**Background**
A rental firm lends therapy equipment to clinics and to families with children who have paralysis or spasticity. It needs a floor-standing motorised trainer that exercises a child's legs and arms by turning pedals and hand grips. The child sits in front of it on their own chair, with a seat from about 300 mm high. Units go from home to home by van.

**Goals**
- Legs: 1 to 60 rpm, 11 Nm rated, 20 Nm peak. Arms: 1 to 60 rpm, 5.3 Nm rated, 10 Nm peak.
- Move, assist or resist the limb. A spasm must stop and reverse the drive. The child can turn it unaided.
- Foot circle adjustable from 80 mm or less to 125 mm or more; hand circle from 135 mm or less to 160 mm or more.
- Shoes up to 190 mm long and 80 mm wide.
- Arm axis height adjustable by at least 110 mm; arm unit out of the way for leg training.

**Constraints**
- 200 a year. Build cost about €2,300; tooling €60,000 in all.
- Parked, at its lowest setting: within 950 mm long, 650 mm wide and 1,150 mm high. At most 40 kg, moved by one person.
- Each foot rests with 5 kg, each hand with 2 kg. Worst loads: 200 N on a sole, 150 N down on a grip, 250 N on a handhold, 50 N on the stop control.
- IEC 60601-1, with 25 mm finger clearance for children between parts that move past each other.
- 230 V mains, 120 W rated.
- The drives must not tip the trainer against a held limb. The stop must work without software.
- Belts and straps are replaced with hand tools between rentals.
- The maker is a metal fabrication and machining shop with one welder.

# The design

**Loads at hand and foot**

The sole load acts 154 mm from the centre plane. The hand load acts 286 mm out, so 150 N there bends the arm shaft harder than 200 N bends the leg axle. Torque sets the drives; these overhangs set the shafts.

**Two motors, not one**

One motor could serve both axes, but its drive would have to climb a column that lengthens and pass a swivel. I put a motor at each axis and train legs and arms in turn. Only 24 V and signal cables then climb the column, and one supply serves both.

**A leg drive that gives way**

A worm gear is compact, but it resists being turned from the crank. The child could not pedal unaided, and a spasm would meet a locked gear. Belts avoid that.

The leg motor gives 0.6 Nm at 1,250 rpm, so 60 rpm needs about 20:1. In one stage from a 25 mm pulley, whose cord runs at 27.4 mm, the crank pulley would be about 560 mm across and stand between the child's knees. Two ribbed-belt stages, 25 to 100 and 42 to 240 mm, give (102.4/27.4) × (242.4/44.4) = 20.4:1 on the cords. At an assumed 94 % that is 0.6 × 20.4 × 0.94 = 11.5 Nm at 61 rpm. The 8 A current limit, against 4.5 A rated, allows 20.5 Nm.

At 20 Nm the crank belt's strands differ by 20/0.121 = 165 N. A sprung roller sets about 224 N in each, so they run at 306 and 142 N. Once set, the roller's plate is locked by two screws. A jack screw tensions the motor belt.

The arm unit has less room, so it uses a bought gearmotor of 1.5 Nm at 235 rpm and a toothed belt from 16 to 60 teeth: 1.5 × 3.75 = 5.6 Nm before belt loss, at 63 rpm.

**Cranks, shafts and foot shells**

Each crank has two tapped holes, at 35 and 70 mm for the feet and 60 and 90 mm for the hands. A slotted crank would adjust finely but could slip under a spasm.

On the leg axle, 200 N × 119 mm = 23.8 Nm crosses the 12.88 mm square round its M8 thread (about 240 mm³ across the corners): 99 MPa, a third of the 305 MPa at which normalised C45 yields. On the arm shaft, 150 N × 214 mm = 32.1 Nm crosses the 10.88 mm square round its M6 thread (about 150 mm³): 214 MPa, reversing each turn. Its far keyway sees about as much, 150 N × 275 mm on some 200 mm³. That shaft is 42CrMo4, which yields at 750 MPa when quenched and tempered.

The pedal and grip hubs stand 25 mm off the cranks, so that a child's finger is not caught between them. Spindle collars of 4 and 10 mm would leave only 1 and 7 mm; both are 28 mm long. 150 N on a grip acts 202 mm from its crank: 30.3 Nm on the 11.8 mm neck between thread and collar (161 mm³) is 188 MPa if the collar's seat is ignored, so the spindles are 42CrMo4 too.

Each foot shell is folded from 2.5 mm sheet and hangs from its inner wall. The load acts 52.5 mm from it: 10.5 Nm on the 56 mm of wall beside the hub hole (58 mm³) is 180 MPa if the hub's flange is ignored. S355 leaves nearly a factor of two; S235 would leave 1.3.

**A column that leans over the knees**

An upright column near the child would stand where the legs work. Leaning it by 30° keeps its foot in the nose and brings the arm axis over the lap. A 38 mm square tube slides 150 mm in one of 45 mm and raises the arm axis by 150 × cos 30° = 130 mm. Fully raised, 150 N on a grip acts about 480 mm behind the column's mouth and 286 mm to its side: 72 and 43 × cos 30° = 37 Nm on about 2,900 mm³ each way, or at most 38 MPa before the holes. A 90 N gas spring carries most of the head's 95 N while the knob is open.

The beam turns 180° about the column's top, which takes the arm cranks away from the child. Knob pins with 60° cones wedge into their holes, so the locked joints have little play.

The beam's 8 mm head plate is bent sideways when one hand takes the rated torque: 5.3/0.06 × 0.286 = 25 Nm. Gussets move the critical weld to where the plate is 96 mm deep (1,024 mm³), and the reversing range there is 49 MPa.

**Four feet on the floor**

At peak torque and the 60 mm radius a held hand pulls 10/0.06 = 167 N. With the arm axis at 905 mm and the crank upright, that pull acts 965 mm up: 161 Nm of tipping moment. A foot held at 35 mm gives more, 20/0.035 × 0.375 = 214 Nm, unless the trainer slides first. I estimate the righting moment about the rear feet at 60 Nm with the stabiliser in and 113 Nm with it out. Ballast over the front feet for the worst case would be 154/(0.456 × 9.81) = 34 kg, which breaks the mass limit.

Instead, a switch under the base feels the floor and takes away both motor bridges' enable once it lifts 2 mm. Pushed the other way, the trainer tips over its front feet at 33 × 9.81 × 0.456 − 60 = 88 Nm. With the stabiliser out, a switch 28 mm behind those feet would open only once the rear feet had risen 2 × 626/28 = 45 mm. It sits 168 mm behind them, where 2 × 626/168 = 7.5 mm is enough; when the trainer tips back, the front feet rise 2 × 456/288 = 3.2 mm at most. The stabiliser slides out 170 mm for training. Pushed in, it roughly halves the effort of tipping the trainer onto its two wheels.

**Frame and skin for 200 a year**

The frame is sawn tube and laser-cut plate. Hubs and posts have shoulders that lie against the drive plate, and a tongue on the plate enters the brace, so one welder can load the jig without measuring. Bearing seats are bored after welding.

Injection moulds for four covers, the largest about 600 mm long, would not fit the tooling budget. The covers are vacuum formed from 3 mm ABS, which asks for draft, round edges and a seam on the centre plane. The sheet round the mains is V0. The money for moulds goes to the two display halves and the hand guard, which need bosses, lips or a soft profile. The crank pulley is sand cast; a solid 240 mm blank would mostly become chips.

**Current up a moving column**

The mains inlet sits on a plate of the earthed frame, so the cover comes off with no wire on it. Three cables coil round the gas spring and pay out the column's travel; two loop into the beam and one goes on to the display. Braking energy goes to a 50 W resistor through a chopper that works without mains.

One contact of the stop button opens the relay that feeds both bridges. The other, in series with the floor switch, removes their enable.

**Building and reopening it**

The frame gets its feet, stabiliser, shafts, motor and belts first, then electrics, column, arm unit and display. After a powered test the covers close, and discs, cranks, pedals and grips go on from outside. For a new crank belt, the cranks, discs, stabiliser knob and both main covers come off, and the tensioner is eased from the far side.

**Against the brief**

- Leg speed: met by calculation, 61 rpm. Leg torque: not shown; 11 Nm needs about 90 % from the belts, and the 94 % is assumed. If a test falls short, the motor must be stronger. Arm speed: met, 63 rpm. Arm torque: about 5.3 Nm at the same 94 %, which leaves no margin, so to be tested. Peaks and smooth running at 1 rpm: to be tested.
- Moving, assisting and resisting the limb, turning unaided, spasm reversal: to be tested.
- Foot circles 70 and 140 mm, hand circles 120 and 180 mm: met. Changing them takes hexagon keys and, for the grips, a spanner.
- Shoes: met in length, 209 mm inside. In width the foot straps leave 79.5 mm to the outer wall, or 81.5 mm when pushed to the edge of their slots, so the slots must move inward.
- Arm height 130 mm, arm unit turned away: met. The pedal axle stays at 340 mm; whether that suits a 300 mm seat isn't shown, and must be tried before its height is fixed.
- Parked size: met; about 860 × 603 × 1,015 mm with the grips hanging.
- Mass: to be weighed. The 33 kg assumed here is that of a comparable trainer. Moving by one person: to be tested.
- Resting limbs and worst loads: met against yield at the sections worked above; fatigue at the shafts' notches must still be worked out, and the welds, bearings and screwed joints between them are to be tested. A handlebar sees 250 N × 116 mm on 464 mm³, or 63 MPa. The 50 N push on the stop may turn the display on its friction washers: to be tested.
- Finger clearance: met only without tolerances, which must be added to the spindle collars and the arm shaft. The beam and the pedal and grip hubs stand 25 mm from the cranks, the soft hand guard 29 mm and the foot shell 49 mm. This puts the feet 2 × 154 = 308 mm apart, which must be tried with small children. The rest of IEC 60601-1: to be tested.
- 120 W: to be tested. The leg motor alone takes 24 × 4.5 = 108 W and the screen 2 W, which leaves 10 W for logic and losses. If they take more, the motor must draw less for the same torque.
- Tipping by the drives: to be tested both ways. Over the front feet a held hand's 161 Nm and a held foot's 214 Nm exceed 88 Nm, so all rests on the switch, which opens at 2/168 rad or 0.7°. One stuck switch would defeat that, so a second in series is needed; it isn't in the model yet. A person who hangs on a grip can still tip or shift the trainer. The brief's 150 N does not tip it: with the column up, the stabiliser out and the crank pointing back, it acts 135 mm behind the rear feet, 20 Nm against 113 Nm. A label on each side of the beam forbids hanging on the grips; the rental firm must be asked whether that is enough.
- Stop without software: met in the circuit, to be tested. The bridges' pin assignment must be checked before boards are ordered, and the bridges loaded to full current.
- Hand-tool service: met for belts, calf straps and foot straps. M4 screws and locknuts hold the foot straps, where rivets would have to be drilled out.
- Build cost and tooling: not costed, which must be done before moulds are ordered. Formed covers, folded shells and bought motors serve them.

**Still to do**

1. Move the foot straps' slots inward, add the second floor switch, and add the tolerances to the spindle collars and the arm shaft.
2. Work out fatigue at the shafts' notches.
3. Test spindles and floor switches, and try the pedal axle's height with a 300 mm seat and the distance between the feet with small children; release waits for these.
4. Check the bridges' pin assignment before boards are ordered, and cost build and tooling before moulds are.

design.py (build123d, millimetres) builds the pieces and their assembly, and ends with product, the parts list, where each made piece names the folder of its shop programs. Its other words: bodies: what moves as one, the first standing still; joins: how the copies of a body hold; joints: a tree, each at 0 in the pose drawn; stops: copies that meet at the end of a range; couples: gears, screws, belts and cables; springs: their two ends; cables: drawn only; order: each copy with the way it comes from, and how far; show: about six seconds of the product at work; yearly: how many are made in a year; spec: the ratings, loads, sizes and flows of such a product; drives: what moves each axis; tools: tool points with their payload. Part 1 of 4:

FILE: design.py
"""Children's motor-assisted arm and leg trainer. X runs from the child to the nose; the origin lies on the floor under the pedal axle."""
import functools
import math
from collections import namedtuple

from build123d import *


UP = (Align.CENTER, Align.CENTER, Align.MIN)
DOWN = (Align.CENTER, Align.CENTER, Align.MAX)
CUT, PRIVATE = Mode.SUBTRACT, Mode.PRIVATE
NEAR, FAR = 1, -1  # Side-view pieces are drawn in (x, z); their third size is the depth toward the near side.
SIDES = (NEAR, FAR)
LEAN = 30  # column, drive housing and nose tube, from upright


def polar(r, angle, about=(0, 0)):
    return (about[0] + r * math.cos(math.radians(angle)), about[1] + r * math.sin(math.radians(angle)))


def slant(across, along):
    """A place in the side view, measured across and along the leaning column."""
    return polar(along, 90 + LEAN, polar(across, LEAN))


# ---- Axes
AXLE = (0, 340)
AXLE_V, AXLE_U = AXLE[1] * math.sin(math.radians(LEAN)), AXLE[1] * math.cos(math.radians(LEAN))
LEG_RADII, LEG_POSE, PEDAL_POSE = (35, 70), -43, {NEAR: 67, FAR: 74}
ARM_AXLE, ARM_RADII, ARM_POSE = (-278, 775), (60, 90), -32
GRIP_POSE = {NEAR: 15, FAR: -13}
SWIVEL_X, BEAM_Z = 12, 749
COLUMN_TRAVEL, COLUMN_STEP = (0, 150), 15
STEM_TRAVEL, STEM_STEP = 170, 34
TILT_PIVOT, TILT_RANGE = (27, 887), 55

# ---- Frame
TUBE_WALL, PLATE_T, LUG_T, BEAM_PLATE_T = 2, 5, 8, 8
COLUMN_W, COLUMN_R, COLUMN_V, COLUMN_ENDS = 45, 10, 362, (-160, 557)
COLUMN_BACK = COLUMN_V - COLUMN_W / 2
COLUMN_KNOB_U, COLUMN_STOP_U, GROMMET_U, GROMMET_HOLE = 488, 395, -45, 20
SLIDER_W, SLIDER_R, SLIDER_FOOT, SLIDER_TOP_Z = 38, 7, 215, 703
SLIDER_TOP = (SLIDER_TOP_Z - slant(COLUMN_V, 0)[1]) / math.cos(math.radians(LEAN))
SNAP_HOLE, SNAP_IN, SLEEVE_L, SLEEVE_LIP, GLIDE_L = 4.5, 20, 40, 3, 14
SLEEVE_TONGUE, GLIDE_TONGUE, TONGUE_SLIT, TONGUE_ROOT = 5, 20, 1.2, 6
GAS_TUBE, GAS_ROD, GAS_STUD, GAS_OUT, GAS_SEAT_H = (15, 190), (6, 178), (5, 7), 8, 16  # diameter and length; the rod that shows with the column down
COLUMN_CABLES = {0: 5, -1: 4, 1: 4}  # lane: diameter
LANE_V, LANE_PITCH, LANE_R = -13, 7, 12.5  # where they pass the gas spring's seat, and the glide
POINT_D, POINT_TIP, POINT_ANGLE, POINT_L, INDEX_HOLE = 8, 3, 60, 15.5, 7.2  # each knob's pin wedges its cone into a hole
KNOB_STUD, KNOB_THREAD, KNOB_GUIDE, SEAT_SINK, SEAT_PILOT = 34, 16, 6, 1.5, 3.5
KNOB_OPEN, KNOB_OUT = 1440, 3960  # degrees until it is clear of the hole, and of its thread
TICK = (12, 1.5, 0.3)  # length, width, depth
NOSE_TUBE, NOSE_TUBE_HALF, NOSE_TUBE_Z, CAP_T = (38, 65, 18), 270, 40, 5  # across, along, corner
NOSE_TUBE_V = COLUMN_BACK - NOSE_TUBE[0] / 2
NOSE_TUBE_U = (NOSE_TUBE_Z - slant(NOSE_TUBE_V, 0)[1]) / math.cos(math.radians(LEAN))
BRACE, BRACE_U, PLATE_R = (62, 30, 12), 203, 141
PLATE_V = AXLE_V + PLATE_R
BASE_Z, STEM_D, STEM_END, SPINE_D, SPINE_START = 44, 50, 320, 55, 50  # the stem ends just short of the nose tube
SPINE_END = (COLUMN_BACK - NOSE_TUBE[0] - BASE_Z * math.sin(math.radians(LEAN))) / math.cos(math.radians(LEAN))
STEM_STOP_X, STEM_KNOB_X, STOP_D = 62, 72, 6
KNOB_BOSS, STOP_BOSS = (20, 24, 14, 10), (14, 5, 10, STOP_D)  # diameter, height, spigot, thread
REAR_X, REAR_HALF, REAR_BOLT_Y, REAR_CHAMFER = -138, 172, 68, 0.4
INSERT_W, INSERT_R, INSERT_ENDS, CRUSH_TUBE = 40, 8, (50, 176), (12, 1.5)
WHEEL, WHEEL_D, WHEEL_W, WHEEL_BORE, WHEEL_PIN = (-165, 38), 70, 22, 12, 10
WHEEL_Y = INSERT_ENDS[1] + PLATE_T
HUB_CAP_D, HUB_CAP_T, HUB_CAP_FLAT, HUB_CAP_RIM = 38, 4, 26, 1.5
FOOT_D, FOOT_H, FRONT_FOOT_Y, REAR_FOOT_Y, LUG = 34, 13.5, 232, 149, (35, 24)
FRONT_FOOT = ((COLUMN_BACK - NOSE_TUBE[0] - (FOOT_H + LUG_T) * math.sin(math.radians(LEAN))) / math.cos(math.radians(LEAN)) - LUG[0] / 2, FRONT_FOOT_Y)
PAN_T, PAN_TOP = 1.5, BASE_Z - SPINE_D / 2
REAR_PAN = [(73, 10), (53, 10), (53, 31), (88, 31), (163, 131), (338.6, 131)]  # half outline
FRONT_PAN = [(368.9, 131), (406, 131), (417, 122), (442, 10)]  # half outline
FLOOR_SWITCH, SWITCH_THREAD, SWITCH_BODY = (150, -42), (12, 9), (18, 26)  # far enough behind the front feet to feel a tip either way; thread and body: diameter, length
PLUNGER_D, PLUNGER_TRAVEL = 7, 3  # each way from where the floor holds it; the contact opens 2 further out

# ---- Covers
HALF, WALL, DRAFT, EDGE_R, CREASE_R, SKIRT_Z, SEAM_GAP = 38, 3, 3, 7, 2.5, 12, 0.3
HOUSING_R, DISC_D, DISC_T, DISC_GAP = 147, 188, 2, 2
DISC_SLOTS, DISC_SLOT = 32, (69, 22, 2)  # count; radius of the middle, length, width
NOSE_HALF, NOSE_EDGE_R, NOSE_BLEND = 138, 20, 10
NOSE_FACES = [(270, 20, 4, 0), (352, 444, 12, 70), (34, 424, 12, 26), (120, 49, 16, 50), (168, -52, 36, 0)]  # way it faces, distance from the origin, draft, radius to the next
COLLAR_V, COLLAR_U, COLLAR_HALF, LIP = 401, 91, 30, (322, 53, 29)  # lip round the brace: reach, half length, half width
NOTCH_X, NOTCH_GAP = 298, 3.5
FLARE_H, FLARE_DRAFT, FLARE_X, FLARE_V, FLARE_U = 6, 65, 293, 357, -80  # the nose flares out round its cross tube
VENT_FIELD, VENT_SINK, VENT_DRAFT = (294, 339, -84, -18), 1.2, 60  # across from, to; along from, to
VENTS, VENT_D = [slant(300 + 5.5 * i, -24 - 5.5 * j) for i in range(7) for j in range(10)], 3
SIDE_PLATE, SIDE_PLATE_AT, SIDE_WINDOW, SIDE_SCREWS = (82, 39, 1.5), (250, 55), (56, 31), (72, 29)
INLET_CUT, INLET_SCREWS, INLET_FLANGE, INLET_DEPTH = (47.5, 27.5), 40, (51.5, 31, 3), (24, 8)  # screwed IEC 60320 C14 inlet with switch and fuse; its body and tabs
INLET_AT, INLET_PLATE_T, INLET_PLATE_CORNER, INLET_WINDOW = (250, 49), 3, (214, 80), (56, 53)
SEAM_LUGS, SEAM_LUG_H, SEAM_LUG_OUT = [(2, -11), (2, -133), (1, 90)], 11, 5  # face of the nose, place along it
POST_D, POST_SHOULDER_D, POST_HALF = 10, 12, HALF - WALL
HOUSING_POSTS = [*(polar(133, a, AXLE) for a in (30, 120, 205)), (219, 211), (121, 154), (-27, 131), (37, 82)]
TRAY_POSTS_U = (18, -104)
TRAY_POSTS = [slant(322, TRAY_POSTS_U[0]), *(slant(COLUMN_V, u) for u in TRAY_POSTS_U)]
PLATE_POSTS = [*HOUSING_POSTS, TRAY_POSTS[0]]
HEAD_POSTS, TAIL_POST = [(-182, 818), (-195, 699), (-26, 773), (-312, 729)], (169, BEAM_Z)
HEAD, BROW, BEAM_R, BAR_X = (-278, 778, 76), (-203, 760, 78), 45, 138
BOSS_HALF, BOX_HALF, FAR_BOX_HALF, MOTOR_BOX, CHIN = 47, 100, 58, (-126, -31, 686, 784), (-108, -60, 664)
BEAM_COLLAR_R, BEAM_COLLAR_Z = 33, 808
PANEL_X, PANEL_H, PANEL_T = (-18, 161), 48, SIDE_PLATE[2]  # of the side plate's sheet, which is stiff enough to be tumbled
BEAM_LABEL, BEAM_LABEL_X = (64, 30, 0.3), 82  # between knob and handlebar

# ---- Leg drive
B6203, B6002, B3202 = (17, 40, 12, 24.4), (15, 32, 9, 20.4), (15, 35, 15.9, 20.2)  # bore, outside, width, inner ring
CLIPS = {40: (42.5, 1.75, 1.85), 35: (37, 1.5, 1.6), 32: (33.7, 1.2, 1.3)}  # DIN 472: groove, clip, groove width
SHAFT_CLIPS = {40: (37.5, 1.75, 1.85), 15: (14.3, 1, 1.1), 14: (13.4, 1, 1.1), 12: (11.5, 1, 1.1)}  # DIN 471
HUB_LAND, BORE_PLAY, BORE_TIGHT, SEAT_TIGHT = 2, 0.01, 0.02, 0.01  # the fixed hubs' bores H7, the turning cups' N7, shaft seats k5
LEG_HUB, COUNTER_HUB, ARM_HUB = (B6203, 49, -34.5, 14), (B6002, 42, -14.5, 14.5), (B6002, 42, -6, 42)  # bearing, outside, from, to
HUB_SHOULDER = 1.5  # hubs and posts of the drive plate lie against its far face, which sets the covers' distance from all that turns
COUNTER = (60, 165)
LEG_MOTOR_WAY = -15
LEG_MOTOR = polar(190, LEG_MOTOR_WAY, COUNTER)  # centres of a PJ belt of 584
MOTOR_D, MOTOR_PILOT, MOTOR_PCD, MOTOR_SHAFT, ENCODER_D, MOTOR_HOLES = 70, 25, 56, 10, 44, range(0, 360, 60)
LEG_SLIDE, ARM_SLIDE = (-8, 8), (-6, 2)  # the leg motor's slots take belts from 568 to 599
JACK_LUG, JACK_H, JACK_GAP, JACK_SCREW = (16, 16), 8, 10, (5, 30)  # a screw in a lug pushes each motor along its slots
CRANK_PULLEY_D, SMALL_PULLEY_D, LARGE_PULLEY_D, MOTOR_PULLEY_D = 240, 42, 100, 25  # 20.4:1 on the belts' cords, which run 1.2 further out
PULLEY_IN, PULLEY_W, CLIP_SINK = 15.5, 14, (22, 2.5)  # the countershaft's circlips lie in recesses; pulleys, shaft and roller stay 5.5 from the covers
BELT_PLANE = PULLEY_IN + PULLEY_W / 2
RIBS, RIB_PITCH, RIB_ANGLE, GROOVE_DEPTH, GROOVE_FLOOR, BELT_BACK = 5, 2.34, 40, 2.1, 0.5, 1.8  # ISO 9982 PJ
WEB_T, RIM_T, PULLEY_HUB_D, SPOKES = 6, 11, 40, 6
LEG_END_D, LEG_SQUARE, COUNTER_END_D, ARM_END_D, ARM_SQUARE = 16, 13, 12, 14, 11
SQUARE_PLAY = 0.12  # comes off the shafts' squares; the cranks' set screws take it up
FINGER_GAP = 25
LEG_SEAT, ARM_SEAT, CRANK_T, LEG_CRANK_W, ARM_CRANK_W = HALF - DISC_T, BOSS_HALF + FINGER_GAP, 12, 32, 30
CRANK_SINK, CRANK_SET, CRANK_SET_Z = (20, 4.5), (5, 8), 4  # recess that takes the whole head of the leg crank's screw; set screws in the cranks' edges
KEYS = {5: (18, 3, 2.3), 4: (10, 2.5, 1.8), 3: (20, 1.8, 1.4)}  # DIN 6885 A by width: length, depth in the shaft, depth in the hub
LEG_KEY_AT, ARM_KEY_AT, PINION_KEY_AT, MOTOR_SET_AT, SET_AT = 25.5, -20, -15.5, 5, 4
ROLLER, ROLLER_D, TENSION_ARM, TENSION_WAY = (18, 188), 42, 45, -30
TENSION_TAIL, TENSION_LOCK, TENSION_SWING = (70, 60), (32, 30), (-16, 11)  # reach, and angle from the roller's arm; the swing takes belts from 876 to 900
TENSION_PIVOT = polar(-TENSION_ARM, TENSION_WAY, ROLLER)
LOCK_SCREW, TAIL_PIN = (polar(r, TENSION_WAY + angle, TENSION_PIVOT) for r, angle in (TENSION_LOCK, TENSION_TAIL))
SPRING_SPAN, SPRING_WAY, SPRING_DEPTH = 135, 180, -14.5  # the spring's lever grows as the roller goes in, so that every belt gets nearly the same tension
ANCHOR_PIN = polar(SPRING_SPAN, SPRING_WAY, TAIL_PIN)
SPRING_D, SPRING_WIRE, PIN_D, PIN_NECK, PIN_L = 22, 3.2, 8, 6, 30
SPRING_COILS, SPRING_STRETCH = 20, 42  # 338 N: 224 N in each strand, 278 to 202 over the swing; any belt carries 32 N m, and 24 once it has run in
ROLLER_SHANK, ROLLER_IN, ROLLER_LIP = 12.03, PULLEY_IN - 0.5, 28
LEG_INDEX, ARM_INDEX = polar(90, -40, AXLE), polar(35, -20, ARM_AXLE)
CABLE_WAY, CABLE_WAY_D = (291, 36), 26
PLATE_WINDOWS = [*((*polar(84, a, AXLE), 62) for a in (0, 55, 110)), (150, 205, 44), (156, 114, 40), (*slant(*CABLE_WAY), CABLE_WAY_D)]
RESISTOR, RESISTOR_HOLES = (170, 91), [(-20, -11), (20, 11)]  # in the vented nose, over the spine, which takes its heat

# ---- Pedals and grips
SPINDLE_THREAD, SPINDLE_PITCH, SPINDLE_TIP, SPINDLE_RELIEF = 14, 1.5, -11.5, (11.8, 2.5, 1)  # relief: diameter, width, radius
COLLAR_D, SPINDLE_SOCKET, SPINDLE_HEXAGON = 22, (8, 8), (19, 6.5)  # socket and hexagon: flats, length
CUP_START, CUP_SEAT, CUP_END, CUP_LIP = 1, 4, 23, 30  # bearing cup, from the hub's origin
CUP_FLOOR, HUB_OUT = CUP_SEAT + B3202[2], FINGER_GAP - CUP_START  # the hubs' origins stand out from the cranks' faces, to leave room for a finger
SPINDLE_COLLAR, FLANGE_FACE = HUB_OUT + CUP_SEAT, 25
SHELL_T, SHELL_Y, SHELL_W, SOLE_DROP, HEEL, TOE, WALL_END = 2.5, HALF + CRANK_T + HUB_OUT + FLANGE_FACE, 100, 57, -130, 82, 46
PEDAL_HUB_D, PEDAL_FLANGE, PEDAL_PCD, PEDAL_CAP = 42, (60, 6), 52, (34, 1.5, 4.5)  # cap: head, its height, skirt
STRAP_W, STRAP_T, STRAP_Y, STRAP_AT, SOLE_Y, STRAP_GAP, STRAP_PILE = 38, 2, SHELL_Y + 17, (20, -80), SHELL_Y + 55, 0.3, 0.8
CALF_X, CALF_W, CALF_HOLES, CALF_PITCH, CUFF_STOP = -68, 24, 108, 18, (-65, 88)
CALF_Y = SHELL_Y + SHELL_T  # the calf bar is lapped on the foot's side of the wall, so that nothing stands out toward the crank
CUFF_T, CUFF_W, CUFF_FLAT, CUFF_R, CUFF_LEG, PAD_T, CUFF_STUD = 2, 48, 15, 35, 22, 4, (5, 16)
HANDLE_D, HANDLE_R, HANDLE_START, HANDLE_RUNS, HANDLE_DIP = 20, 30, 142, (50, 30, 112), 80
GRIP_HUB_D, GRIP_NECK_D, GRIP_TAPER, GRIP_HUB_END, GUARD_D, GUARD_ENDS = 42, 30, (22, 38), 80, 68, (5, 22)
HANDLE_PIN_AT = 62  # a slotted spring pin goes through hub and handle
SPRING_PIN_D = 5  # nominal diameter: that of the drilled hole
SPRING_PIN_L = 28  # length
SPRING_PIN_WALL = 1  # wall thickness
SPRING_PIN_CHAMFER = 1  # length of the tapered ends
SPRING_PIN_SLOT = 0.6  # slot width, fitted

# ---- Beam
ARM_TEETH, ARM_PITCH, ARM_BELT_TEETH, ARM_BELT_W, ARM_BELT_PLANE, ARM_PULLEY_FACE = (16, 60), 5, 120, 15, -22, 9
ARM_CENTRES, ARM_MOTOR_WAY = 201.95, -11.7  # centres of an HTD 5M belt of 600
ARM_MOTOR = polar(ARM_CENTRES, ARM_MOTOR_WAY, ARM_AXLE)
SPIGOT_D, SPIGOT_BORE, SPIGOT_FLANGE, SPIGOT_HOLLOW = 40, 15, (64, 5), (25, 60)  # flange and hollow: diameter, length
SPIGOT_WAIST, SPIGOT_NECK, SPIGOT_WAIST_Z, SPIGOT_SHOULDER_Z, SPIGOT_TOP_Z = 25, 22, 771, 798, 824
BUSH = (SPIGOT_D, 44, 14, 52, 2)  # bore, outside, length, flange, its thickness
SWIVEL_D, SWIVEL_TOP_Z, BEAM_KNOB_Z = 52, 764, 744
GUSSET_REACH, GUSSET_SPREAD, GUSSET_ROOT, GUSSET_TOE, GUSSET_SNIPE = 55, 50, 3, 2, 4  # from the swivel's axis; degrees round its tube; blunt ends; room for the plate's bead
STOP_BLOCK = (7.5, 5, 12)  # flat bar: length, thickness, width
SWIVEL_FOOT_Z = SLIDER_TOP_Z + SPIGOT_FLANGE[1] + BUSH[4]
CABLE_WINDOW = (784, 24, 11)  # height of its middle, length, width
BAR_SLEEVE_D, BAR_SLEEVE_HALF, BAR_SCREW_Y, BAR_START, BAR_RUNS, BAR_DROOP, BAR_R = 28, 54, 47, 15, (45, 150), 8, 60

# ---- Display
DISPLAY_FOOT, DISPLAY_LEAN, DISPLAY_W, DISPLAY_SIDE, DISPLAY_TOP = (-21, 820), 28, 190, 183, 207
DISPLAY_BACK, DISPLAY_FRONT, CASE_WALL, CASE_DRAFT, CASE_LIP = 18, 16, 3, (8, 6), (1.6, 2)  # lip: from the outside, high
CASE_SCREWS = [(s * 79, y) for s in SIDES for y in (14, 74, 172)]
LABEL_FIELD = (64, 130, 168)  # half width, from, to
SCREEN_Y, SCREEN, SCREEN_WINDOW = 130, (127, 99, 7), (115, 86)  # 5.7 inch module
KEYPAD_AT, KEYPAD, STOP_AT, STOP_HOLE, STOP_STROKE = (18, 42), (104, 48, 1), (-58, 42), 16, 3
GATE_POCKET = (12, 10, 0.7)  # under the keypad, for the sprue's scar: mouth, floor, depth
DISPLAY_POST_D, MITRE_Z, MITRE, POST_SET_Z = 38, 860, 60, 815
BARREL_D, BARREL_L, BRACKET_T, BRACKET_ENDS, BACKING = 16, 40, 2, (24, 108), (130, 16, 40, 3)  # backing: span, its bars, its web, thickness
_dx, _dz = TILT_PIVOT[0] - DISPLAY_FOOT[0], TILT_PIVOT[1] - DISPLAY_FOOT[1]
PIVOT_UP = _dx * math.sin(math.radians(DISPLAY_LEAN)) + _dz * math.cos(math.radians(DISPLAY_LEAN))
PIVOT_BACK = _dx * math.cos(math.radians(DISPLAY_LEAN)) - _dz * math.sin(math.radians(DISPLAY_LEAN))
TILT_WINDOW = 2 * (PIVOT_BACK * math.tan(math.radians(TILT_RANGE / 2)) + STOP_BLOCK[1] / 2 / math.cos(math.radians(TILT_RANGE / 2)))
BACK_GATE, BUZZER_AT, BUZZER = (0, 101), (-77, 144), (12, 9.5)
TILT_STOP_WAY = 180 - DISPLAY_LEAN - TILT_RANGE / 2
BRACKET_SCREWS, DISPLAY_CABLE = [(s * 10, y) for s in SIDES for y in (31, 101)], (54, 12, 22)  # cable slot: place, width, length
CABLE_CLIP, CLIP_W, CLIP_T, CLIP_REACH, CLIP_END = (38, 93), 10, 1.2, 10, 15  # the cable's place in it; from there to the screw and to the legs' end

# ---- Electrics
TRAY_T, BOARD_T, STANDOFF_H = 2, 1.6, 8
SUPPLY, SUPPLY_AT, SUPPLY_HOLES = (129, 97, 30), (334, -43), (105, 77)
DRIVE_BOARD, DRIVE_BOARD_AT, DRIVE_BOARD_HOLES = (78, 102), (361, -45), (69, 93)
PANEL_BOARD, PANEL_BOARD_Y, PANEL_BOARD_HOLES, PANEL_BOARD_Z = (100, 50), 140, (90, 40), 9
EARTH_SCREW, TIE_LINE, TIES, TIE_H = (302, 108), (slant(CABLE_WAY[0] - 5, CABLE_WAY[1] - 3), 150), (45, 140), 8.5
MOTOR_PLUG, MOTOR_PLUGS = (9, 9, 12), {"arm motor": (28, 24), "arm sensors": (10, 22)}  # Micro-Fit on the arm motor: way and height
Series, Plug = namedtuple("Series", "pitch ends depth height"), namedtuple("Plug", "piece series ways x y turn")
VH, XH, XH_SIDE = Series(3.96, 3.9, 9, 16), Series(2.5, 4.9, 6, 10), Series(2.5, 4.9, 12, 6)  # JST, mated; ends: its length beyond the outer pins
# On each board a lead fits its own header only; the two sensor plugs are alike, and so are their pins. A pair of wires takes its plug's outer ways
DRIVE_PLUGS = {"supply": Plug("Power plug", VH, 2, -24, 44, 0), "arm motor": Plug("Arm plug", VH, 3, 17, 21, 0), "leg motor": Plug("Leg plug", VH, 4, -16, 21, 0),
               "floor switch": Plug("Switch plug", XH, 2, 11.5, -44.8, 0), "resistor": Plug("Resistor plug", XH, 3, -10, 44, 0), "display": Plug("Display plug", XH, 7, 14, -23, 90),
               "leg sensors": Plug("Signal plug", XH, 6, -34, -25, 90), "arm sensors": Plug("Signal plug", XH, 6, 3, -39, 90)}
PANEL_PLUGS = {"screen": Plug("Screen plug", XH_SIDE, 4, 0, 19, 180), "keys": Plug("Panel plug", XH_SIDE, 6, 24, -19, 0),
               "drive": Plug("Link plug", XH_SIDE, 7, -2, -19, 0), "stop": Plug("Stop plug", XH_SIDE, 8, -26, -19, 0)}


# ---------------------------------------------------------------- Outlines and stock shapes
def rounded(corners):
    """A polygon of (x, y, corner radius)."""
    with BuildSketch(mode=PRIVATE) as s:
        Polygon(*[c[:2] for c in corners], align=None)
        for x, y, r in corners:
            if r:
                fillet(s.vertices().sort_by_distance((x, y, 0))[0], r)
    return s.sketch


def taut(circles):
    """The closed line that runs anticlockwise round (x, y, radius); a negative radius is passed on its other side."""
    pairs = list(zip(circles, circles[1:] + circles[:1]))
    ways = [math.degrees(math.atan2(b[1] - a[1], b[0] - a[0]) + math.asin((a[2] - b[2]) / math.dist(a[:2], b[:2]))) for a, b in pairs]
    with BuildLine(mode=PRIVATE) as line:
        for (a, b), way, onward in zip(pairs, ways, ways[1:] + ways[:1]):
            turn = (onward - way) % 360 - (360 if b[2] < 0 else 0)
            Line(polar(a[2], way - 90, a), polar(b[2], way - 90, b))
            ThreePointArc(*(polar(b[2], way - 90 + turn * k, b) for k in (0, 0.5, 1)))
    return line.wire()


def band(circles):
    return Face(taut(circles))


def grid(size, about=(0, 0)):
    return [(about[0] + i * size[0] / 2, about[1] + j * size[1] / 2) for i in SIDES for j in SIDES]


def plate(outline, thickness, holes=(), windows=()):
    """A flat piece with holes (x, y, diameter) and other openings."""
    with BuildPart(mode=PRIVATE) as p:
        with BuildSketch():
            add(outline)
            for x, y, d in holes:
                with Locations((x, y)):
                    Circle(d / 2, mode=CUT)
            for window in windows:
                add(window, mode=CUT)
        extrude(amount=thickness, dir=(0, 0, 1))
    return p.part


def chamfered(section):
    """The corners of a half section (radius, z, chamfer), with its chamfers put in."""
    points = []
    for before, here, after in zip(section[-1:] + section, section, section[1:] + section[:1]):
        c = here[2] if len(here) > 2 else 0
        points += [tuple(h + (o - h) * c / math.dist(here[:2], other[:2]) for h, o in zip(here[:2], other)) for other in (before, after)] if c else [here]
    return points


def turned(section, grooves=()):
    """A half section turned about Z; grooves are (diameter of the face, diameter of the floor, from, to)."""
    with BuildPart(mode=PRIVATE) as p:
        with BuildSketch(Plane.XZ):
            Polygon(*chamfered(section), align=None)
            for face, floor, z0, z1 in grooves:
                with Locations((face / 2, (z0 + z1) / 2)):
                    Rectangle(abs(face - floor), abs(z1 - z0), mode=CUT)
        revolve(axis=Axis.Z)
    return p.part


def ring(bore, outside, length, start=0, edge=0):
    return [(bore / 2, start, edge * bool(bore)), (outside / 2, start, edge), (outside / 2, start + length, edge), (bore / 2, start + length, edge * bool(bore))]


def box_tube(w, h, r, ends):
    with BuildPart(mode=PRIVATE) as p:
        with BuildSketch(Plane.XY.offset(ends[0])):
            RectangleRounded(w, h, r)
            RectangleRounded(w - 2 * TUBE_WALL, h - 2 * TUBE_WALL, r - TUBE_WALL, mode=CUT)
        extrude(amount=ends[1] - ends[0])
    return p.part


def mirrored(piece, about):
    with BuildPart(mode=PRIVATE) as p:
        add(piece)
        mirror(about=about, mode=Mode.REPLACE)
    return p.part


def drilled(blank, holes):
    """A blank with holes (mouth, direction, diameter, depth)."""
    with BuildPart(mode=PRIVATE) as p:
        add(blank)
        for mouth, way, d, depth in holes:
            with Locations(Plane(mouth, z_dir=way)):
                Cylinder(d / 2, depth, align=UP, mode=CUT)
    return p.part


def slotted(blank, plane, length, width, depth):
    """A blank with a round-ended slot sunk from a plane, along that plane's X."""
    with BuildPart(mode=PRIVATE) as p:
        add(blank)
        with BuildSketch(plane):
            SlotOverall(length, width)
        extrude(amount=-depth, mode=CUT)
    return p.part


def strip(thickness, width, onward, back=(), holes=()):
    """A strip that lies on z = 0 at the origin and runs on along +X and back along -X by straights and (angle, inside radius) bends."""
    with BuildPart(mode=PRIVATE) as p:
        with BuildSketch(Plane.XZ):
            for side, steps in ((1, onward), (-1, back)):
                here, way = (0, thickness / 2), 0
                for step in steps:
                    with BuildLine():
                        if isinstance(step, tuple):
                            angle, r = step[0], math.copysign(step[1] + thickness / 2, step[0])
                            centre = polar(r, way + 90, here)
                            edges = [[polar(r + s * thickness / 2, way - 90 + angle * k, centre) for k in (0, 0.5, 1)] for s in SIDES]
                            here, way = polar(r, way - 90 + angle, centre), way + angle
                        else:
                            edges = [[polar(s * thickness / 2, way - 90, q) for q in (here, polar(step, way, here))] for s in SIDES]
                            here = polar(step, way, here)
                        edges = [[(side * x, z) for x, z in edge] for edge in edges]
                        for edge in edges:
                            (ThreePointArc if len(edge) == 3 else Line)(*edge)
                        for k in (0, -1):
                            Line(edges[0][k], edges[1][k])
                    make_face()
        extrude(amount=width / 2, both=True)
        for x, y, d in holes:
            with Locations((x, y, -0.5)):
                Cylinder(d / 2, thickness + 1, align=UP, mode=CUT)
    return p.part


def flange(outline, root, outward, span, thickness):
    """A wall bent up from a sheet that lies on z = 0, inside radius one thickness. root: where the bend starts; outline: the wall along the bend and up; span: the bend's ends."""
    across = Plane(root, x_dir=outward, z_dir=Vector(outward).cross(Vector(0, 0, 1)))
    with BuildPart(mode=PRIVATE) as p:
        with BuildSketch(across.offset(span[0])):
            with Locations((0, 2 * thickness)):
                Circle(2 * thickness)
                Circle(thickness, mode=CUT)
            Rectangle(2 * thickness, 2 * thickness, align=(Align.MIN, Align.MIN), mode=Mode.INTERSECT)
        extrude(amount=span[1] - span[0], dir=across.z_dir)
        with BuildSketch(Plane(Vector(root) + Vector(outward) * thickness, x_dir=across.z_dir, z_dir=-Vector(outward))):
            add(outline)
        extrude(amount=thickness, dir=outward)
    return p.part


def bent_tube(d, wall, runs, bends):
    """A tube that starts along +X and bends in the XY plane by (angle, centre-line radius)."""
    with BuildPart(mode=PRIVATE) as p:
        with BuildLine():
            piece = Line((0, 0), (runs[0], 0))
            for (angle, r), run in zip(bends, runs[1:]):
                piece = JernArc(piece @ 1, piece % 1, r, angle)
                piece = Line(piece @ 1, piece @ 1 + (piece % 1) * run)
        with BuildSketch(Plane.YZ):
            Circle(d / 2)
            Circle(d / 2 - wall, mode=CUT)
        sweep()
    return p.part


# ---------------------------------------------------------------- Frame and stabiliser
def snap_holes(width, along, sides):
    return [((0, -s * width / 2, along), (0, s, 0), SNAP_HOLE, TUBE_WALL + 1) for s in sides]


def tick_planes():
    """A tick comes up to the sleeve's lip whenever a hole faces the knob."""
    return [Plane((0, -SLIDER_W / 2, COLUMN_ENDS[1] + SLEEVE_LIP + TICK[1] / 2 - step), x_dir=(1, 0, 0), z_dir=(0, -1, 0)) for step in COLUMN_STOPS]


COLUMN_STOPS = range(COLUMN_TRAVEL[0], COLUMN_TRAVEL[1] + 1, COLUMN_STEP)
COLUMN_HOLES = [((0, -COLUMN_W / 2, COLUMN_KNOB_U), (0, 1, 0), KNOB_BOSS[2], 4), ((0, COLUMN_W / 2, COLUMN_STOP_U), (0, -1, 0), STOP_BOSS[2], 4),
                ((COLUMN_W / 2, 0, GROMMET_U), (-1, 0, 0), GROMMET_HOLE, 4), *snap_holes(COLUMN_W, COLUMN_ENDS[1] - SNAP_IN, [FAR]),
                *(((0, -COLUMN_W / 2, u), (0, 1, 0), POST_D + 0.2, COLUMN_W + 1) for u in TRAY_POSTS_U)]
SPINE_HOLES = [((STEM_KNOB_X, SPINE_D / 2, 0), (0, -1, 0), KNOB_BOSS[2], 5), ((STEM_STOP_X, 0, -SPINE_D / 2), (0, 0, 1), STOP_BOSS[2], 5)]
REAR_HOLES = [((0, COLUMN_W / 2, s * REAR_BOLT_Y), (0, -1, 0), 8.5, COLUMN_W + 1) for s in SIDES]
INSERT_HOLES = [((0, INSERT_W / 2, REAR_BOLT_Y), (0, -1, 0), CRUSH_TUBE[0] + 0.2, INSERT_W + 1)]
STEM_HOLES = [((STEM_KNOB_X + step, STEM_D / 2, 0), (0, -1, 0), INDEX_HOLE, 4) for step in range(0, STEM_TRAVEL + 1, STEM_STEP)]
SLIDER_HOLES = [*snap_holes(SLIDER_W, SLIDER_FOOT + SNAP_IN, SIDES),
                *(((0, -SLIDER_W / 2, COLUMN_KNOB_U - step), (0, 1, 0), INDEX_HOLE, 4) for step in COLUMN_STOPS)]
STEM_SLOT = (Plane((STEM_STOP_X + STEM_TRAVEL / 2, 0, -STEM_D / 2), x_dir=(1, 0, 0), z_dir=(0, 0, -1)), STEM_TRAVEL + STOP_D + 0.1, STOP_D + 0.3, 4)
SLIDER_SLOT = (Plane((0, SLIDER_W / 2, COLUMN_STOP_U - sum(COLUMN_TRAVEL) / 2), x_dir=(0, 0, 1), z_dir=(0, 1, 0)), COLUMN_TRAVEL[1] - COLUMN_TRAVEL[0] + STOP_D + 0.1, STOP_D + 0.3, 3)
STEM_START = REAR_X + COLUMN_W / 2 - COLUMN_R
STEM_COPE = Plane((REAR_X, 0, 0), x_dir=(1, 0, 0), z_dir=(0, 1, 0)) * RectangleRounded(COLUMN_W, COLUMN_W, COLUMN_R)


def make_column():
    return drilled(box_tube(COLUMN_W, COLUMN_W, COLUMN_R, COLUMN_ENDS), COLUMN_HOLES)


def make_nose_tube():
    return box_tube(*NOSE_TUBE, (-NOSE_TUBE_HALF, NOSE_TUBE_HALF))


def make_brace():
    return box_tube(*BRACE, (PLATE_V, COLUMN_BACK))


def round_tube(d, start, end):
    with BuildPart(mode=PRIVATE) as p:
        with BuildSketch(Plane.YZ.offset(start)):
            Circle(d / 2)
            Circle(d / 2 - TUBE_WALL, mode=CUT)
        extrude(amount=end - start)
    return p.part


def nose_mitre(x):
    return Plane((x, 0, 0), z_dir=(polar(1, LEAN)[0], 0, polar(1, LEAN)[1]))


def make_spine():
    with BuildPart() as p:
        add(round_tube(SPINE_D, SPINE_START, SPINE_END + SPINE_D))
        split(bisect_by=nose_mitre(SPINE_END), keep=Keep.BOTTOM)
    return drilled(p.part, SPINE_HOLES)


def make_stem():
    """One end is coped round the rear tube's corners, so that it is welded all round; the other is mitred like the spine."""
    with BuildPart() as p:
        add(round_tube(STEM_D, STEM_START, STEM_END + STEM_D))
        split(bisect_by=nose_mitre(STEM_END), keep=Keep.BOTTOM)
        extrude(STEM_COPE, amount=STEM_D, both=True, mode=CUT)
    return slotted(drilled(p.part, STEM_HOLES), *STEM_SLOT)


def make_rear_tube():
    with BuildPart() as p:
        add(box_tube(COLUMN_W, COLUMN_W, COLUMN_R, (-REAR_HALF, REAR_HALF)))
        chamfer(p.faces().filter_by(Plane.XY).edges(), REAR_CHAMFER)  # both ends, inside and out
    return drilled(p.part, REAR_HOLES)


def make_wheel_insert():
    return drilled(box_tube(INSERT_W, INSERT_W, INSERT_R, INSERT_ENDS), INSERT_HOLES)


def make_crush_tube():
    return turned(ring(CRUSH_TUBE[0] - 2 * CRUSH_TUBE[1], CRUSH_TUBE[0], INSERT_W, -INSERT_W / 2))


def make_wheel_plate():
    corner = COLUMN_W / 2 - COLUMN_R
    pin = (WHEEL[0] - REAR_X, WHEEL[1] - BASE_Z)
    outline = band([(corner, -corner, COLUMN_R), (corner, corner, COLUMN_R), (-corner, corner, COLUMN_R), (*pin, 12), (-corner, -corner, COLUMN_R)])
    return plate(outline, PLATE_T, [(*pin, WHEEL_PIN + 0.2)])


WHEEL_AXLE = [(0, -PLATE_T), (WHEEL_PIN / 2, -PLATE_T, 0.5), (WHEEL_PIN / 2, 0), (WHEEL_BORE / 2, 0), (WHEEL_BORE / 2, WHEEL_W + 1, 0.5), (0, WHEEL_W + 1)]
WHEEL_AXLE_TAPS = [((0, 0, WHEEL_W + 1), (0, 0, -1), 6, 14)]


def make_wheel_axle():
    return drilled(turned(WHEEL_AXLE), WHEEL_AXLE_TAPS)


WHEEL_CAP = [(3.3, 0), (HUB_CAP_D / 2, 0), (HUB_CAP_D / 2, HUB_CAP_RIM), (HUB_CAP_FLAT / 2, HUB_CAP_T), (3.3, HUB_CAP_T)]


def make_wheel_cap():
    return turned(WHEEL_CAP)


FOOT_LUG_TAPS = [(0, 0, 8)]


def make_foot_lug():
    return plate(RectangleRounded(*LUG, 4), LUG_T, FOOT_LUG_TAPS)


def boss_section(d, height, spigot, thread):
    return [(0, -TUBE_WALL), (spigot / 2 - 0.1, -TUBE_WALL, 0.3), (spigot / 2 - 0.1, 0), (d / 2, 0), (d / 2, height, 0.5), (0, height)]


def make_knob_boss():
    """Under its thread a reamed hole guides the pin, close to the cone."""
    _, height, _, thread = KNOB_BOSS
    return drilled(turned(boss_section(*KNOB_BOSS)), [((0, 0, height), (0, 0, -1), d, depth) for d, depth in ((POINT_D, height + TUBE_WALL), (thread, height + TUBE_WALL - KNOB_GUIDE))])


def make_stop_boss():
    _, height, _, thread = STOP_BOSS
    return drilled(turned(boss_section(*STOP_BOSS)), [((0, 0, height), (0, 0, -1), thread, height + TUBE_WALL)])


def on_cone(d):
    """How far a diameter of the pin's cone lies behind the one that meets the index holes."""
    return (d - INDEX_HOLE) / 2 / math.tan(math.radians(POINT_ANGLE / 2))


_point, _top = POINT_D / 2 - 0.015, KNOB_STUD + KNOB_THREAD - 2
KNOB_PIN = [(0, on_cone(POINT_TIP)), (POINT_TIP / 2, on_cone(POINT_TIP)), (_point, on_cone(2 * _point)), (_point, POINT_L), (KNOB_BOSS[3] / 2, POINT_L, 0.8), (KNOB_BOSS[3] / 2, _top, 0.8), (0, _top)]


def make_knob_pin():
    return turned(KNOB_PIN)


COVER_POST = ring(0, POST_D, 2 * POST_HALF, -POST_HALF, 0.4)
COVER_POST_TAPS = [((0, 0, s * POST_HALF), (0, 0, -s), 4, 12) for s in SIDES]


def make_cover_post():
    return drilled(turned(COVER_POST), COVER_POST_TAPS)


def shouldered(section, outside):
    """A ring's section, widened beyond the drive plate's far face."""
    first, (r, start, edge), *rest = section
    return [first, (outside / 2, start, edge), (outside / 2, -PLATE_T / 2), (r, -PLATE_T / 2), *rest]


PLATE_POST = shouldered(COVER_POST, POST_SHOULDER_D)


def make_plate_post():
    return drilled(turned(PLATE_POST), COVER_POST_TAPS)


def pan(half, holes=()):
    return plate(Polygon(*[(x, -y) for x, y in half], *half[::-1], align=None), PAN_T, holes)


def make_rear_pan():
    return pan(REAR_PAN, [(*FLOOR_SWITCH, SWITCH_THREAD[0] + 0.3)])


def make_front_pan():
    return pan(FRONT_PAN)


def notch_shield(thickness, corners, holes=(), windows=()):
    """It stands on the rear pan and shuts a cover's notch behind the nose tube."""
    w, h, r = NOSE_TUBE
    centre = slant(NOSE_TUBE_V, NOSE_TUBE_U)
    outline = rounded([(corners[-1][0], PAN_TOP, 0), (REAR_PAN[-1][0] - 5, PAN_TOP, 0), (*centre, 0), (*slant(NOSE_TUBE_V, NOSE_TUBE_U + h / 2 + 8), 0), *((*q, 5) for q in corners)])
    return plate(outline, thickness, holes, [Pos(*centre) * RectangleRounded(w + 0.2, h + 0.2, r + 0.1, rotation=LEAN), *windows])


def make_finger_guard():
    return notch_shield(PAN_T, [(NOTCH_X - 6, 75)])


INLET_TAPS = [(INLET_AT[0], INLET_AT[1] + s * INLET_SCREWS / 2, 3) for s in SIDES]


def make_inlet_plate():  # part of the earthed frame, so that the cover comes off with no wire on it
    return notch_shield(INLET_PLATE_T, [(NOTCH_X - 6, INLET_PLATE_CORNER[1]), INLET_PLATE_CORNER], INLET_TAPS, [Pos(*INLET_AT) * RectangleRounded(*INLET_CUT, 2)])


JACK_TAPS = [(0, JACK_H, JACK_SCREW[0])]


def make_jack_lug():
    w, h = JACK_LUG
    return plate(rounded([(-w / 2, 0, 0), (w / 2, 0, 0), (w / 2, h, 4), (-w / 2, h, 4)]), LUG_T, JACK_TAPS)


def motor_screws(at, way):
    """The four of a motor's six holes that lie beside the belt's strands, where a key reaches them with the belt on."""
    return [polar(MOTOR_PCD / 2, way + angle, at) for angle in MOTOR_HOLES if angle % 180]


def motor_slots(at, way, slide):
    """A motor slides along its belt to tension it."""
    return [Pos(*polar(sum(slide) / 2, way, q)) * SlotCenterToCenter(slide[1] - slide[0], d, rotation=way) for q, d in [(at, MOTOR_PILOT + 0.4), *((q, 5.8) for q in motor_screws(at, way))]]


RESISTOR_SCREWS = [(RESISTOR[0] + x, RESISTOR[1] + y) for x, y in RESISTOR_HOLES]
DRIVE_PLATE_HOLES = [(*TENSION_PIVOT, 5.2)]
DRIVE_PLATE_TAPS = [(*LEG_INDEX, 8), (*EARTH_SCREW, 4), *((*q, 3) for q in RESISTOR_SCREWS)]


def make_drive_plate():
    foot, tongue, back = BASE_Z + SPINE_D / 2, BRACE[0] / 2 - TUBE_WALL - 0.6, AXLE_V - PLATE_R
    with BuildSketch() as outline:
        add(rounded([(*slant(back, AXLE_U), 0), (*slant(back, 131), 24), (23, 97, 25), (32, foot, 3), (318, foot, 0), (*slant(COLUMN_BACK, -90), 0), (*slant(COLUMN_BACK, 68), 0),
                     (*slant(PLATE_V, 78), 8), (*slant(PLATE_V, BRACE_U - tongue), 0), (*slant(PLATE_V + 22, BRACE_U - tongue), 3), (*slant(PLATE_V + 22, BRACE_U + tongue), 3),
                     (*slant(PLATE_V, BRACE_U + tongue), 0), (*slant(PLATE_V, AXLE_U), 0)]))
        with Locations(AXLE):
            Circle(PLATE_R)
    holes = [(*AXLE, LEG_HUB[1] + 0.2), (*COUNTER, COUNTER_HUB[1] + 0.2), *((*q, POST_D + 0.2) for q in PLATE_POSTS),
             (*ANCHOR_PIN, PIN_D), *PLATE_WINDOWS, *DRIVE_PLATE_HOLES, *DRIVE_PLATE_TAPS]
    arcs = [SlotArc(CenterArc(TENSION_PIVOT, r, TENSION_WAY + angle + TENSION_SWING[0], TENSION_SWING[1] - TENSION_SWING[0]), w) for (r, angle), w in ((TENSION_LOCK, 5.8), (TENSION_TAIL, PIN_D + 3))]
    return plate(outline.sketch, PLATE_T, holes, [*arcs, *motor_slots(LEG_MOTOR, LEG_MOTOR_WAY, LEG_SLIDE)])


def make_nose_cap():
    w, h, r = NOSE_TUBE
    with BuildPart() as p:
        with BuildSketch():
            RectangleRounded(w + 2, h + 2, r + 1)
        extrude(amount=CAP_T)
        fillet(p.faces().sort_by(Axis.Z)[-1].edges(), 2.5)
        with BuildSketch(Plane.XY.offset(CAP_T)):  # sunk field
            RectangleRounded(w - 11, h - 11, r - 5.5)
        extrude(amount=-1, mode=CUT)
        with BuildSketch():  # spigot
            RectangleRounded(w - 2 * TUBE_WALL - 0.3, h - 2 * TUBE_WALL - 0.3, r - TUBE_WALL - 0.15)
        extrude(amount=-15)
        chamfer(p.faces().sort_by(Axis.Z)[0].edges(), 0.8)
        with BuildSketch(Plane.XY.offset(1.5)):
            RectangleRounded(w - 9, h - 9, r - 4.5)
        extrude(amount=-17, mode=CUT)
    return p.part


# ---------------------------------------------------------------- Inner column and swivel
def make_slider():
    with BuildPart() as p:
        add(box_tube(SLIDER_W, SLIDER_W, SLIDER_R, (SLIDER_FOOT, SLIDER_TOP + SLIDER_W)))
        split(bisect_by=Plane((0, 0, SLIDER_TOP), z_dir=(polar(1, 90 - LEAN)[0], 0, polar(1, 90 - LEAN)[1])), keep=Keep.BOTTOM)
        with BuildSketch(*tick_planes()):
            SlotOverall(*TICK[:2])
        extrude(amount=-TICK[2], mode=CUT)
    return slotted(drilled(p.part, SLIDER_HOLES), *SLIDER_SLOT)


def liner(outside, inside, length, sides, tongue):
    """The tube that snaps into a column by tongues, slit free, each with a pip. It runs down from z = 0."""
    with BuildPart(mode=PRIVATE) as p:
        with BuildSketch():
            RectangleRounded(outside[0], *outside)
            RectangleRounded(inside[0], *inside, mode=CUT)
        extrude(amount=-length)
        for s in sides:
            with BuildSketch(Plane((0, -s * outside[0] / 2, -SNAP_IN), z_dir=(0, -s, 0))):
                Circle(SNAP_HOLE / 2 - 0.15)
            extrude(amount=0.85, taper=20)
            with Locations(*[(k * (tongue + TONGUE_SLIT) / 2, -s * outside[0] / 2, -TONGUE_ROOT) for k in SIDES]):
                Box(TONGUE_SLIT, 8, length, align=DOWN, mode=CUT)
    return p.part


COLUMN_INSIDE = (COLUMN_W - 2 * TUBE_WALL, COLUMN_R - TUBE_WALL)


def make_column_sleeve():
    """Its tongue gives way into the inner column's guide slot as it goes in; in use the tube backs it."""
    inside = (SLIDER_W + 0.6, SLIDER_R + 0.3)
    with BuildPart() as p:
        add(liner((COLUMN_INSIDE[0] - 0.3, COLUMN_INSIDE[1]), inside, SLEEVE_L, [FAR], SLEEVE_TONGUE))
        with BuildSketch():
            RectangleRounded(COLUMN_W + 1, COLUMN_W + 1, COLUMN_R + 0.5)
            RectangleRounded(inside[0], *inside, mode=CUT)
        extrude(amount=SLEEVE_LIP)
    return p.part


GAS_FOOT_U = TRAY_POSTS_U[0] + GAS_SEAT_H
GAS_TOP_U = GAS_FOOT_U + GAS_OUT + GAS_TUBE[1]
THIMBLE_CAP, INSERT = 9, (GAS_STUD[0], 6, 8)  # heat-set insert: thread, outside, length


def coil_way(lane):
    return 180 - 120 * lane


def lane_in_glide(lane):
    return polar(LANE_R, coil_way(lane) + 45)


def make_column_glide():
    """Its thimble takes the gas spring's thrust, and its floor holds the top of each cable's coil."""
    plug, socket, end = SLIDER_W - 2 * TUBE_WALL - 0.3, GAS_TUBE[0] / 2 + 0.3, SLIDER_FOOT - GAS_TOP_U
    with BuildPart() as p:
        add(liner((plug, SLIDER_R - TUBE_WALL), (plug - 4, 3), SNAP_IN + 6, SIDES, GLIDE_TONGUE))
        with BuildSketch():
            RectangleRounded(COLUMN_INSIDE[0] - 0.6, COLUMN_INSIDE[0] - 0.6, COLUMN_INSIDE[1])
        extrude(amount=GLIDE_L)
        chamfer(p.faces().sort_by(Axis.Z)[-1].edges(), 1)
        with BuildSketch():
            RectangleRounded(plug - 4, plug - 4, 3)
        extrude(amount=GLIDE_L - 5, mode=CUT)
        with Locations((0, 0, end - THIMBLE_CAP)):
            Cylinder(socket + 2, GLIDE_L - end + THIMBLE_CAP, align=UP)
    ways = [((*lane_in_glide(lane), GLIDE_L), (0, 0, -1), d + 0.2, 5) for lane, d in COLUMN_CABLES.items()]
    return drilled(p.part, [((0, 0, GLIDE_L), (0, 0, -1), 2 * socket, GLIDE_L - end), ((0, 0, end), (0, 0, -1), INSERT[1], THIMBLE_CAP), *ways])


def make_spring_seat():
    """Screwed on the gas spring's rod, it finds the post across the column by itself; its slots hold the foot of each coil."""
    w = COLUMN_INSIDE[0] - 0.6
    with BuildPart() as p:
        with BuildSketch():
            RectangleRounded(w, w, COLUMN_INSIDE[1])
        extrude(amount=GAS_SEAT_H)
        chamfer(p.faces().sort_by(Axis.Z)[0].edges(), 1)
        with BuildSketch():
            for lane, d in COLUMN_CABLES.items():
                with Locations((LANE_V - 5, lane * LANE_PITCH)):
                    SlotCenterToCenter(10, d + 0.2)
        extrude(amount=GAS_SEAT_H, mode=CUT)
        with Locations((0, 0, -0.2)):
            Cylinder(POST_D / 2 + 0.2, w, rotation=(90, 0, 0), mode=CUT)
    return drilled(p.part, [((0, 0, GAS_SEAT_H), (0, 0, -1), INSERT[1], GAS_SEAT_H)])


SPIGOT_CLIP_Z = SWIVEL_TOP_Z + BUSH[4] + 0.1
JOURNAL_R, _z = SPIGOT_D / 2 - 0.03, SLIDER_TOP_Z

SPIGOT = [(SPIGOT_HOLLOW[0] / 2, 0, 1), (SPIGOT_FLANGE[0] / 2, 0, 0.5), (SPIGOT_FLANGE[0] / 2, SPIGOT_FLANGE[1], 0.5), (JOURNAL_R, SPIGOT_FLANGE[1]), (JOURNAL_R, SPIGOT_WAIST_Z - _z, 0.8),
          (SPIGOT_WAIST / 2, SPIGOT_WAIST_Z - _z), (SPIGOT_WAIST / 2, SPIGOT_SHOULDER_Z - _z, 0.4), (SPIGOT_NECK / 2 - 0.1, SPIGOT_SHOULDER_Z - _z), (SPIGOT_NECK / 2 - 0.1, SPIGOT_TOP_Z - _z, 0.8),
          (SPIGOT_BORE / 2, SPIGOT_TOP_Z - _z, 0.8), (SPIGOT_BORE / 2, SPIGOT_HOLLOW[1] + 3), (SPIGOT_HOLLOW[0] / 2, SPIGOT_HOLLOW[1])]
SPIGOT_GROOVES = [(SPIGOT_D, SHAFT_CLIPS[SPIGOT_D][0], SPIGOT_CLIP_Z - _z, SPIGOT_CLIP_Z - _z + SHAFT_CLIPS[SPIGOT_D][2])]
SPIGOT_HOLES = [((0, -s * JOURNAL_R, BEAM_KNOB_Z - _z), (0, s, 0), SEAT_PILOT, 8) for s in SIDES]
SPIGOT_FLAT = (Plane((0, SPIGOT_NECK / 2 - 0.1, POST_SET_Z - _z), x_dir=(0, 0, 1), z_dir=(0, 1, 0)), 12, 8, 1)
SPIGOT_WINDOW = (Plane((0, SPIGOT_WAIST / 2, CABLE_WINDOW[0] - _z), x_dir=(0, 0, 1), z_dir=(0, 1, 0)), *CABLE_WINDOW[1:], 8)
SEAT_DEPTH = SEAT_SINK - on_cone(0)  # to the apex


def make_spigot():
    """The knob's cone wedges into either of two seats, without play, and presses the journal into its bushes."""
    with BuildPart() as p:
        add(drilled(turned(SPIGOT, SPIGOT_GROOVES), SPIGOT_HOLES))
        with Locations(*[Plane(mouth, z_dir=way) for mouth, way, *_ in SPIGOT_HOLES]):
            Cone(SEAT_DEPTH * math.tan(math.radians(POINT_ANGLE / 2)), 0, SEAT_DEPTH, align=UP, mode=CUT)
    return slotted(slotted(p.part, *SPIGOT_WINDOW), *SPIGOT_FLAT)


def make_stop_block():  # ends the swivel and the tilt
    with BuildPart() as p:
        Box(*STOP_BLOCK, align=(Align.MIN, Align.CENTER, Align.CENTER))
    return p.part


SWIVEL_TUBE = ring(BUSH[1], SWIVEL_D, SWIVEL_TOP_Z - SWIVEL_FOOT_Z, edge=0.5)
SWIVEL_HOLES = [((0, -SWIVEL_D / 2, BEAM_KNOB_Z - SWIVEL_FOOT_Z), (0, 1, 0), KNOB_BOSS[2], 10)]


def make_swivel_tube():
    return drilled(turned(SWIVEL_TUBE), SWIVEL_HOLES)


def make_swivel_stop():
    with BuildSketch() as half_ring:
        Circle(SPIGOT_FLANGE[0] / 2)
        Circle(SWIVEL_D / 2, mode=CUT)
        split(bisect_by=Plane.YZ.offset(-STOP_BLOCK[2] / 2), keep=Keep.BOTTOM)
    return plate(half_ring.sketch, PLATE_T)


HEAD_PLATE_TAPS = [(*ARM_INDEX, 8)]
RING_TOP_Z, PLATE_TOP_Z = SWIVEL_FOOT_Z + PLATE_T, SWIVEL_TOP_Z - 3
PLATE_FOOT_Z = RING_TOP_Z + 2


def make_head_plate():
    """It stands on the stop ring, and is deepened where the gussets end."""
    root = SWIVEL_X - SWIVEL_D / 2
    outline = rounded([(root, RING_TOP_Z, 0), (root, PLATE_TOP_Z, 0), (root - 2.5, SWIVEL_TOP_Z, 3), (root - 2.5, 788, 8), (-142, 788, 20), (-175, 831, 12), (-322, 815, 35), (-323, 719, 12),
                       (-200, 688, 14), (-130, 713, 20), (-112, 692, 10), (-39, 692, 4), (-34, RING_TOP_Z, 6)])
    holes = [(*ARM_AXLE, ARM_HUB[1] + 0.2), (-180, 758, 56), *((*q, POST_D + 0.2) for q in HEAD_POSTS), *HEAD_PLATE_TAPS]
    return plate(outline, BEAM_PLATE_T, holes, motor_slots(ARM_MOTOR, ARM_MOTOR_WAY, ARM_SLIDE))


def make_beam_gusset():
    """Two pairs take the grips' sideways bending from the head plate round the swivel tube, whose axis is the origin: 49 MPa of range at their toes at rated torque."""
    face, r = BEAM_PLATE_T / 2, SWIVEL_D / 2
    with BuildSketch() as outline:
        Polygon((-GUSSET_REACH, face), (-r + GUSSET_SNIPE, face), *(polar(reach, 180 - GUSSET_SPREAD) for reach in (r - GUSSET_SNIPE, r + GUSSET_ROOT)), (-GUSSET_REACH, face + GUSSET_TOE), align=None)
        Circle(r, mode=CUT)
        with Locations((-r, face)):
            Circle(GUSSET_SNIPE, mode=CUT)
    return plate(outline.sketch, PLATE_T)


def make_tail_plate():
    root, end = SWIVEL_X + SWIVEL_D / 2, TAIL_POST[0] + 10
    outline = rounded([(root, PLATE_FOOT_Z, 0), (BAR_X + 15, BEAM_Z - 25, 20), (end, BEAM_Z - 10, 8), (end, BEAM_Z + 10, 8), (BAR_X + 15, BEAM_Z + 25, 20), (root, PLATE_TOP_Z, 0)])
    return plate(outline, BEAM_PLATE_T, [(BAR_X, BEAM_Z, BAR_SLEEVE_D + 0.2), (*TAIL_POST, POST_D + 0.2)])


BAR_SLEEVE = ring(HANDLE_D + 0.2, BAR_SLEEVE_D, 2 * BAR_SLEEVE_HALF, -BAR_SLEEVE_HALF, 0.6)
BAR_SLEEVE_TAPS = [((0, -BAR_SLEEVE_D / 2, s * BAR_SCREW_Y), (0, 1, 0), 4, 5) for s in SIDES]


def make_bar_sleeve():
    return drilled(turned(BAR_SLEEVE), BAR_SLEEVE_TAPS)


HANDLEBAR = (HANDLE_D, TUBE_WALL, BAR_RUNS, [(-BAR_DROOP, BAR_R)])
HANDLEBAR_HOLES = [((BAR_SCREW_Y - BAR_START, -HANDLE_D / 2, 0), (0, 1, 0), 4.2, 4)]


def make_handlebar():
    return drilled(bent_tube(*HANDLEBAR), HANDLEBAR_HOLES)


# ---------------------------------------------------------------- Drives
def hub_section(bearing, outside, start, end):
    return ring(bearing[1] + BORE_PLAY, outside, end - start, start, 0.5)


def hub_grooves(bearing, outside, start, end):
    floor, _, width = CLIPS[bearing[1]]
    return [(bearing[1], floor, z, z + width) for z in (start + HUB_LAND, end - HUB_LAND - width)]


def seats(bearing, outside, start, end):
    """Where the two bearings of a hub begin."""
    inset = HUB_LAND + CLIPS[bearing[1]][2]
    return start + inset, end - inset - bearing[2]


LEG_HUB_SECTION, COUNTER_HUB_SECTION = (shouldered(hub_section(*hub), hub[1] + 2 * HUB_SHOULDER) for hub in (LEG_HUB, COUNTER_HUB))


def make_leg_hub():
    return turned(LEG_HUB_SECTION, hub_grooves(*LEG_HUB))


def make_counter_hub():
    return turned(COUNTER_HUB_SECTION, hub_grooves(*COUNTER_HUB))


def make_arm_hub():
    return turned(hub_section(*ARM_HUB), hub_grooves(*ARM_HUB))


def shaft_section(hub, end_d, steps, half):
    """A barrel between two bearing seats, and beyond the steps two thinner ends."""
    bore, _, width, _ = hub[0]
    low, high = seats(*hub)
    seat, end, barrel = (bore + SEAT_TIGHT) / 2, end_d / 2 - 0.01, bore / 2 + 2
    return [(0, -half), (end, -half, 0.5), (end, steps[0]), (seat, steps[0], 0.2), (seat, low + width), (barrel, low + width, 0.3),
            (barrel, high, 0.3), (seat, high), (seat, steps[1], 0.2), (end, steps[1]), (end, half, 0.5), (0, half)]


def keyway(d, at, width):
    return Plane((d / 2, 0, at), x_dir=(0, 0, 1), z_dir=(1, 0, 0)), KEYS[width][0], width, KEYS[width][1]


def squared(blank, seat, square):
    with BuildPart(mode=PRIVATE) as p:
        add(blank)
        for s in SIDES:
            with BuildSketch(Plane.XY.offset(s * seat)):
                Circle(square)
                Rectangle(square - SQUARE_PLAY, square - SQUARE_PLAY, mode=CUT)
            extrude(amount=s * 20, mode=CUT)
    return p.part


def clip_groove(d, start, way):
    return (d, SHAFT_CLIPS[d][0], *sorted((start, start + way * SHAFT_CLIPS[d][2])))


# Each leg crank's screw clamps crank, disc, pulley and spacer against a bearing's inner ring; the squares begin short of that stack
LEG_SINK_FLOOR, LEG_SQUARE_AT = HALF + CRANK_T - CRANK_SINK[1], LEG_SEAT - 1
COUNTER_CLIP_AT = PULLEY_IN + PULLEY_W - CLIP_SINK[1]
COUNTER_KEY_AT = (PULLEY_IN + COUNTER_CLIP_AT) / 2
LEG_HALF, ARM_HALF, COUNTER_HALF = LEG_SINK_FLOOR - 0.5, ARM_SEAT + CRANK_T - 0.5, PULLEY_IN + PULLEY_W
LEG_AXLE = shaft_section(LEG_HUB, LEG_END_D, (0.5 - LEG_SQUARE_AT, PULLEY_IN - 0.5), LEG_HALF)
LEG_AXLE_TAPS = [((0, 0, s * LEG_HALF), (0, 0, -s), 8, 16) for s in SIDES]
SPACER_L = PULLEY_IN - seats(*LEG_HUB)[1] - B6203[2]
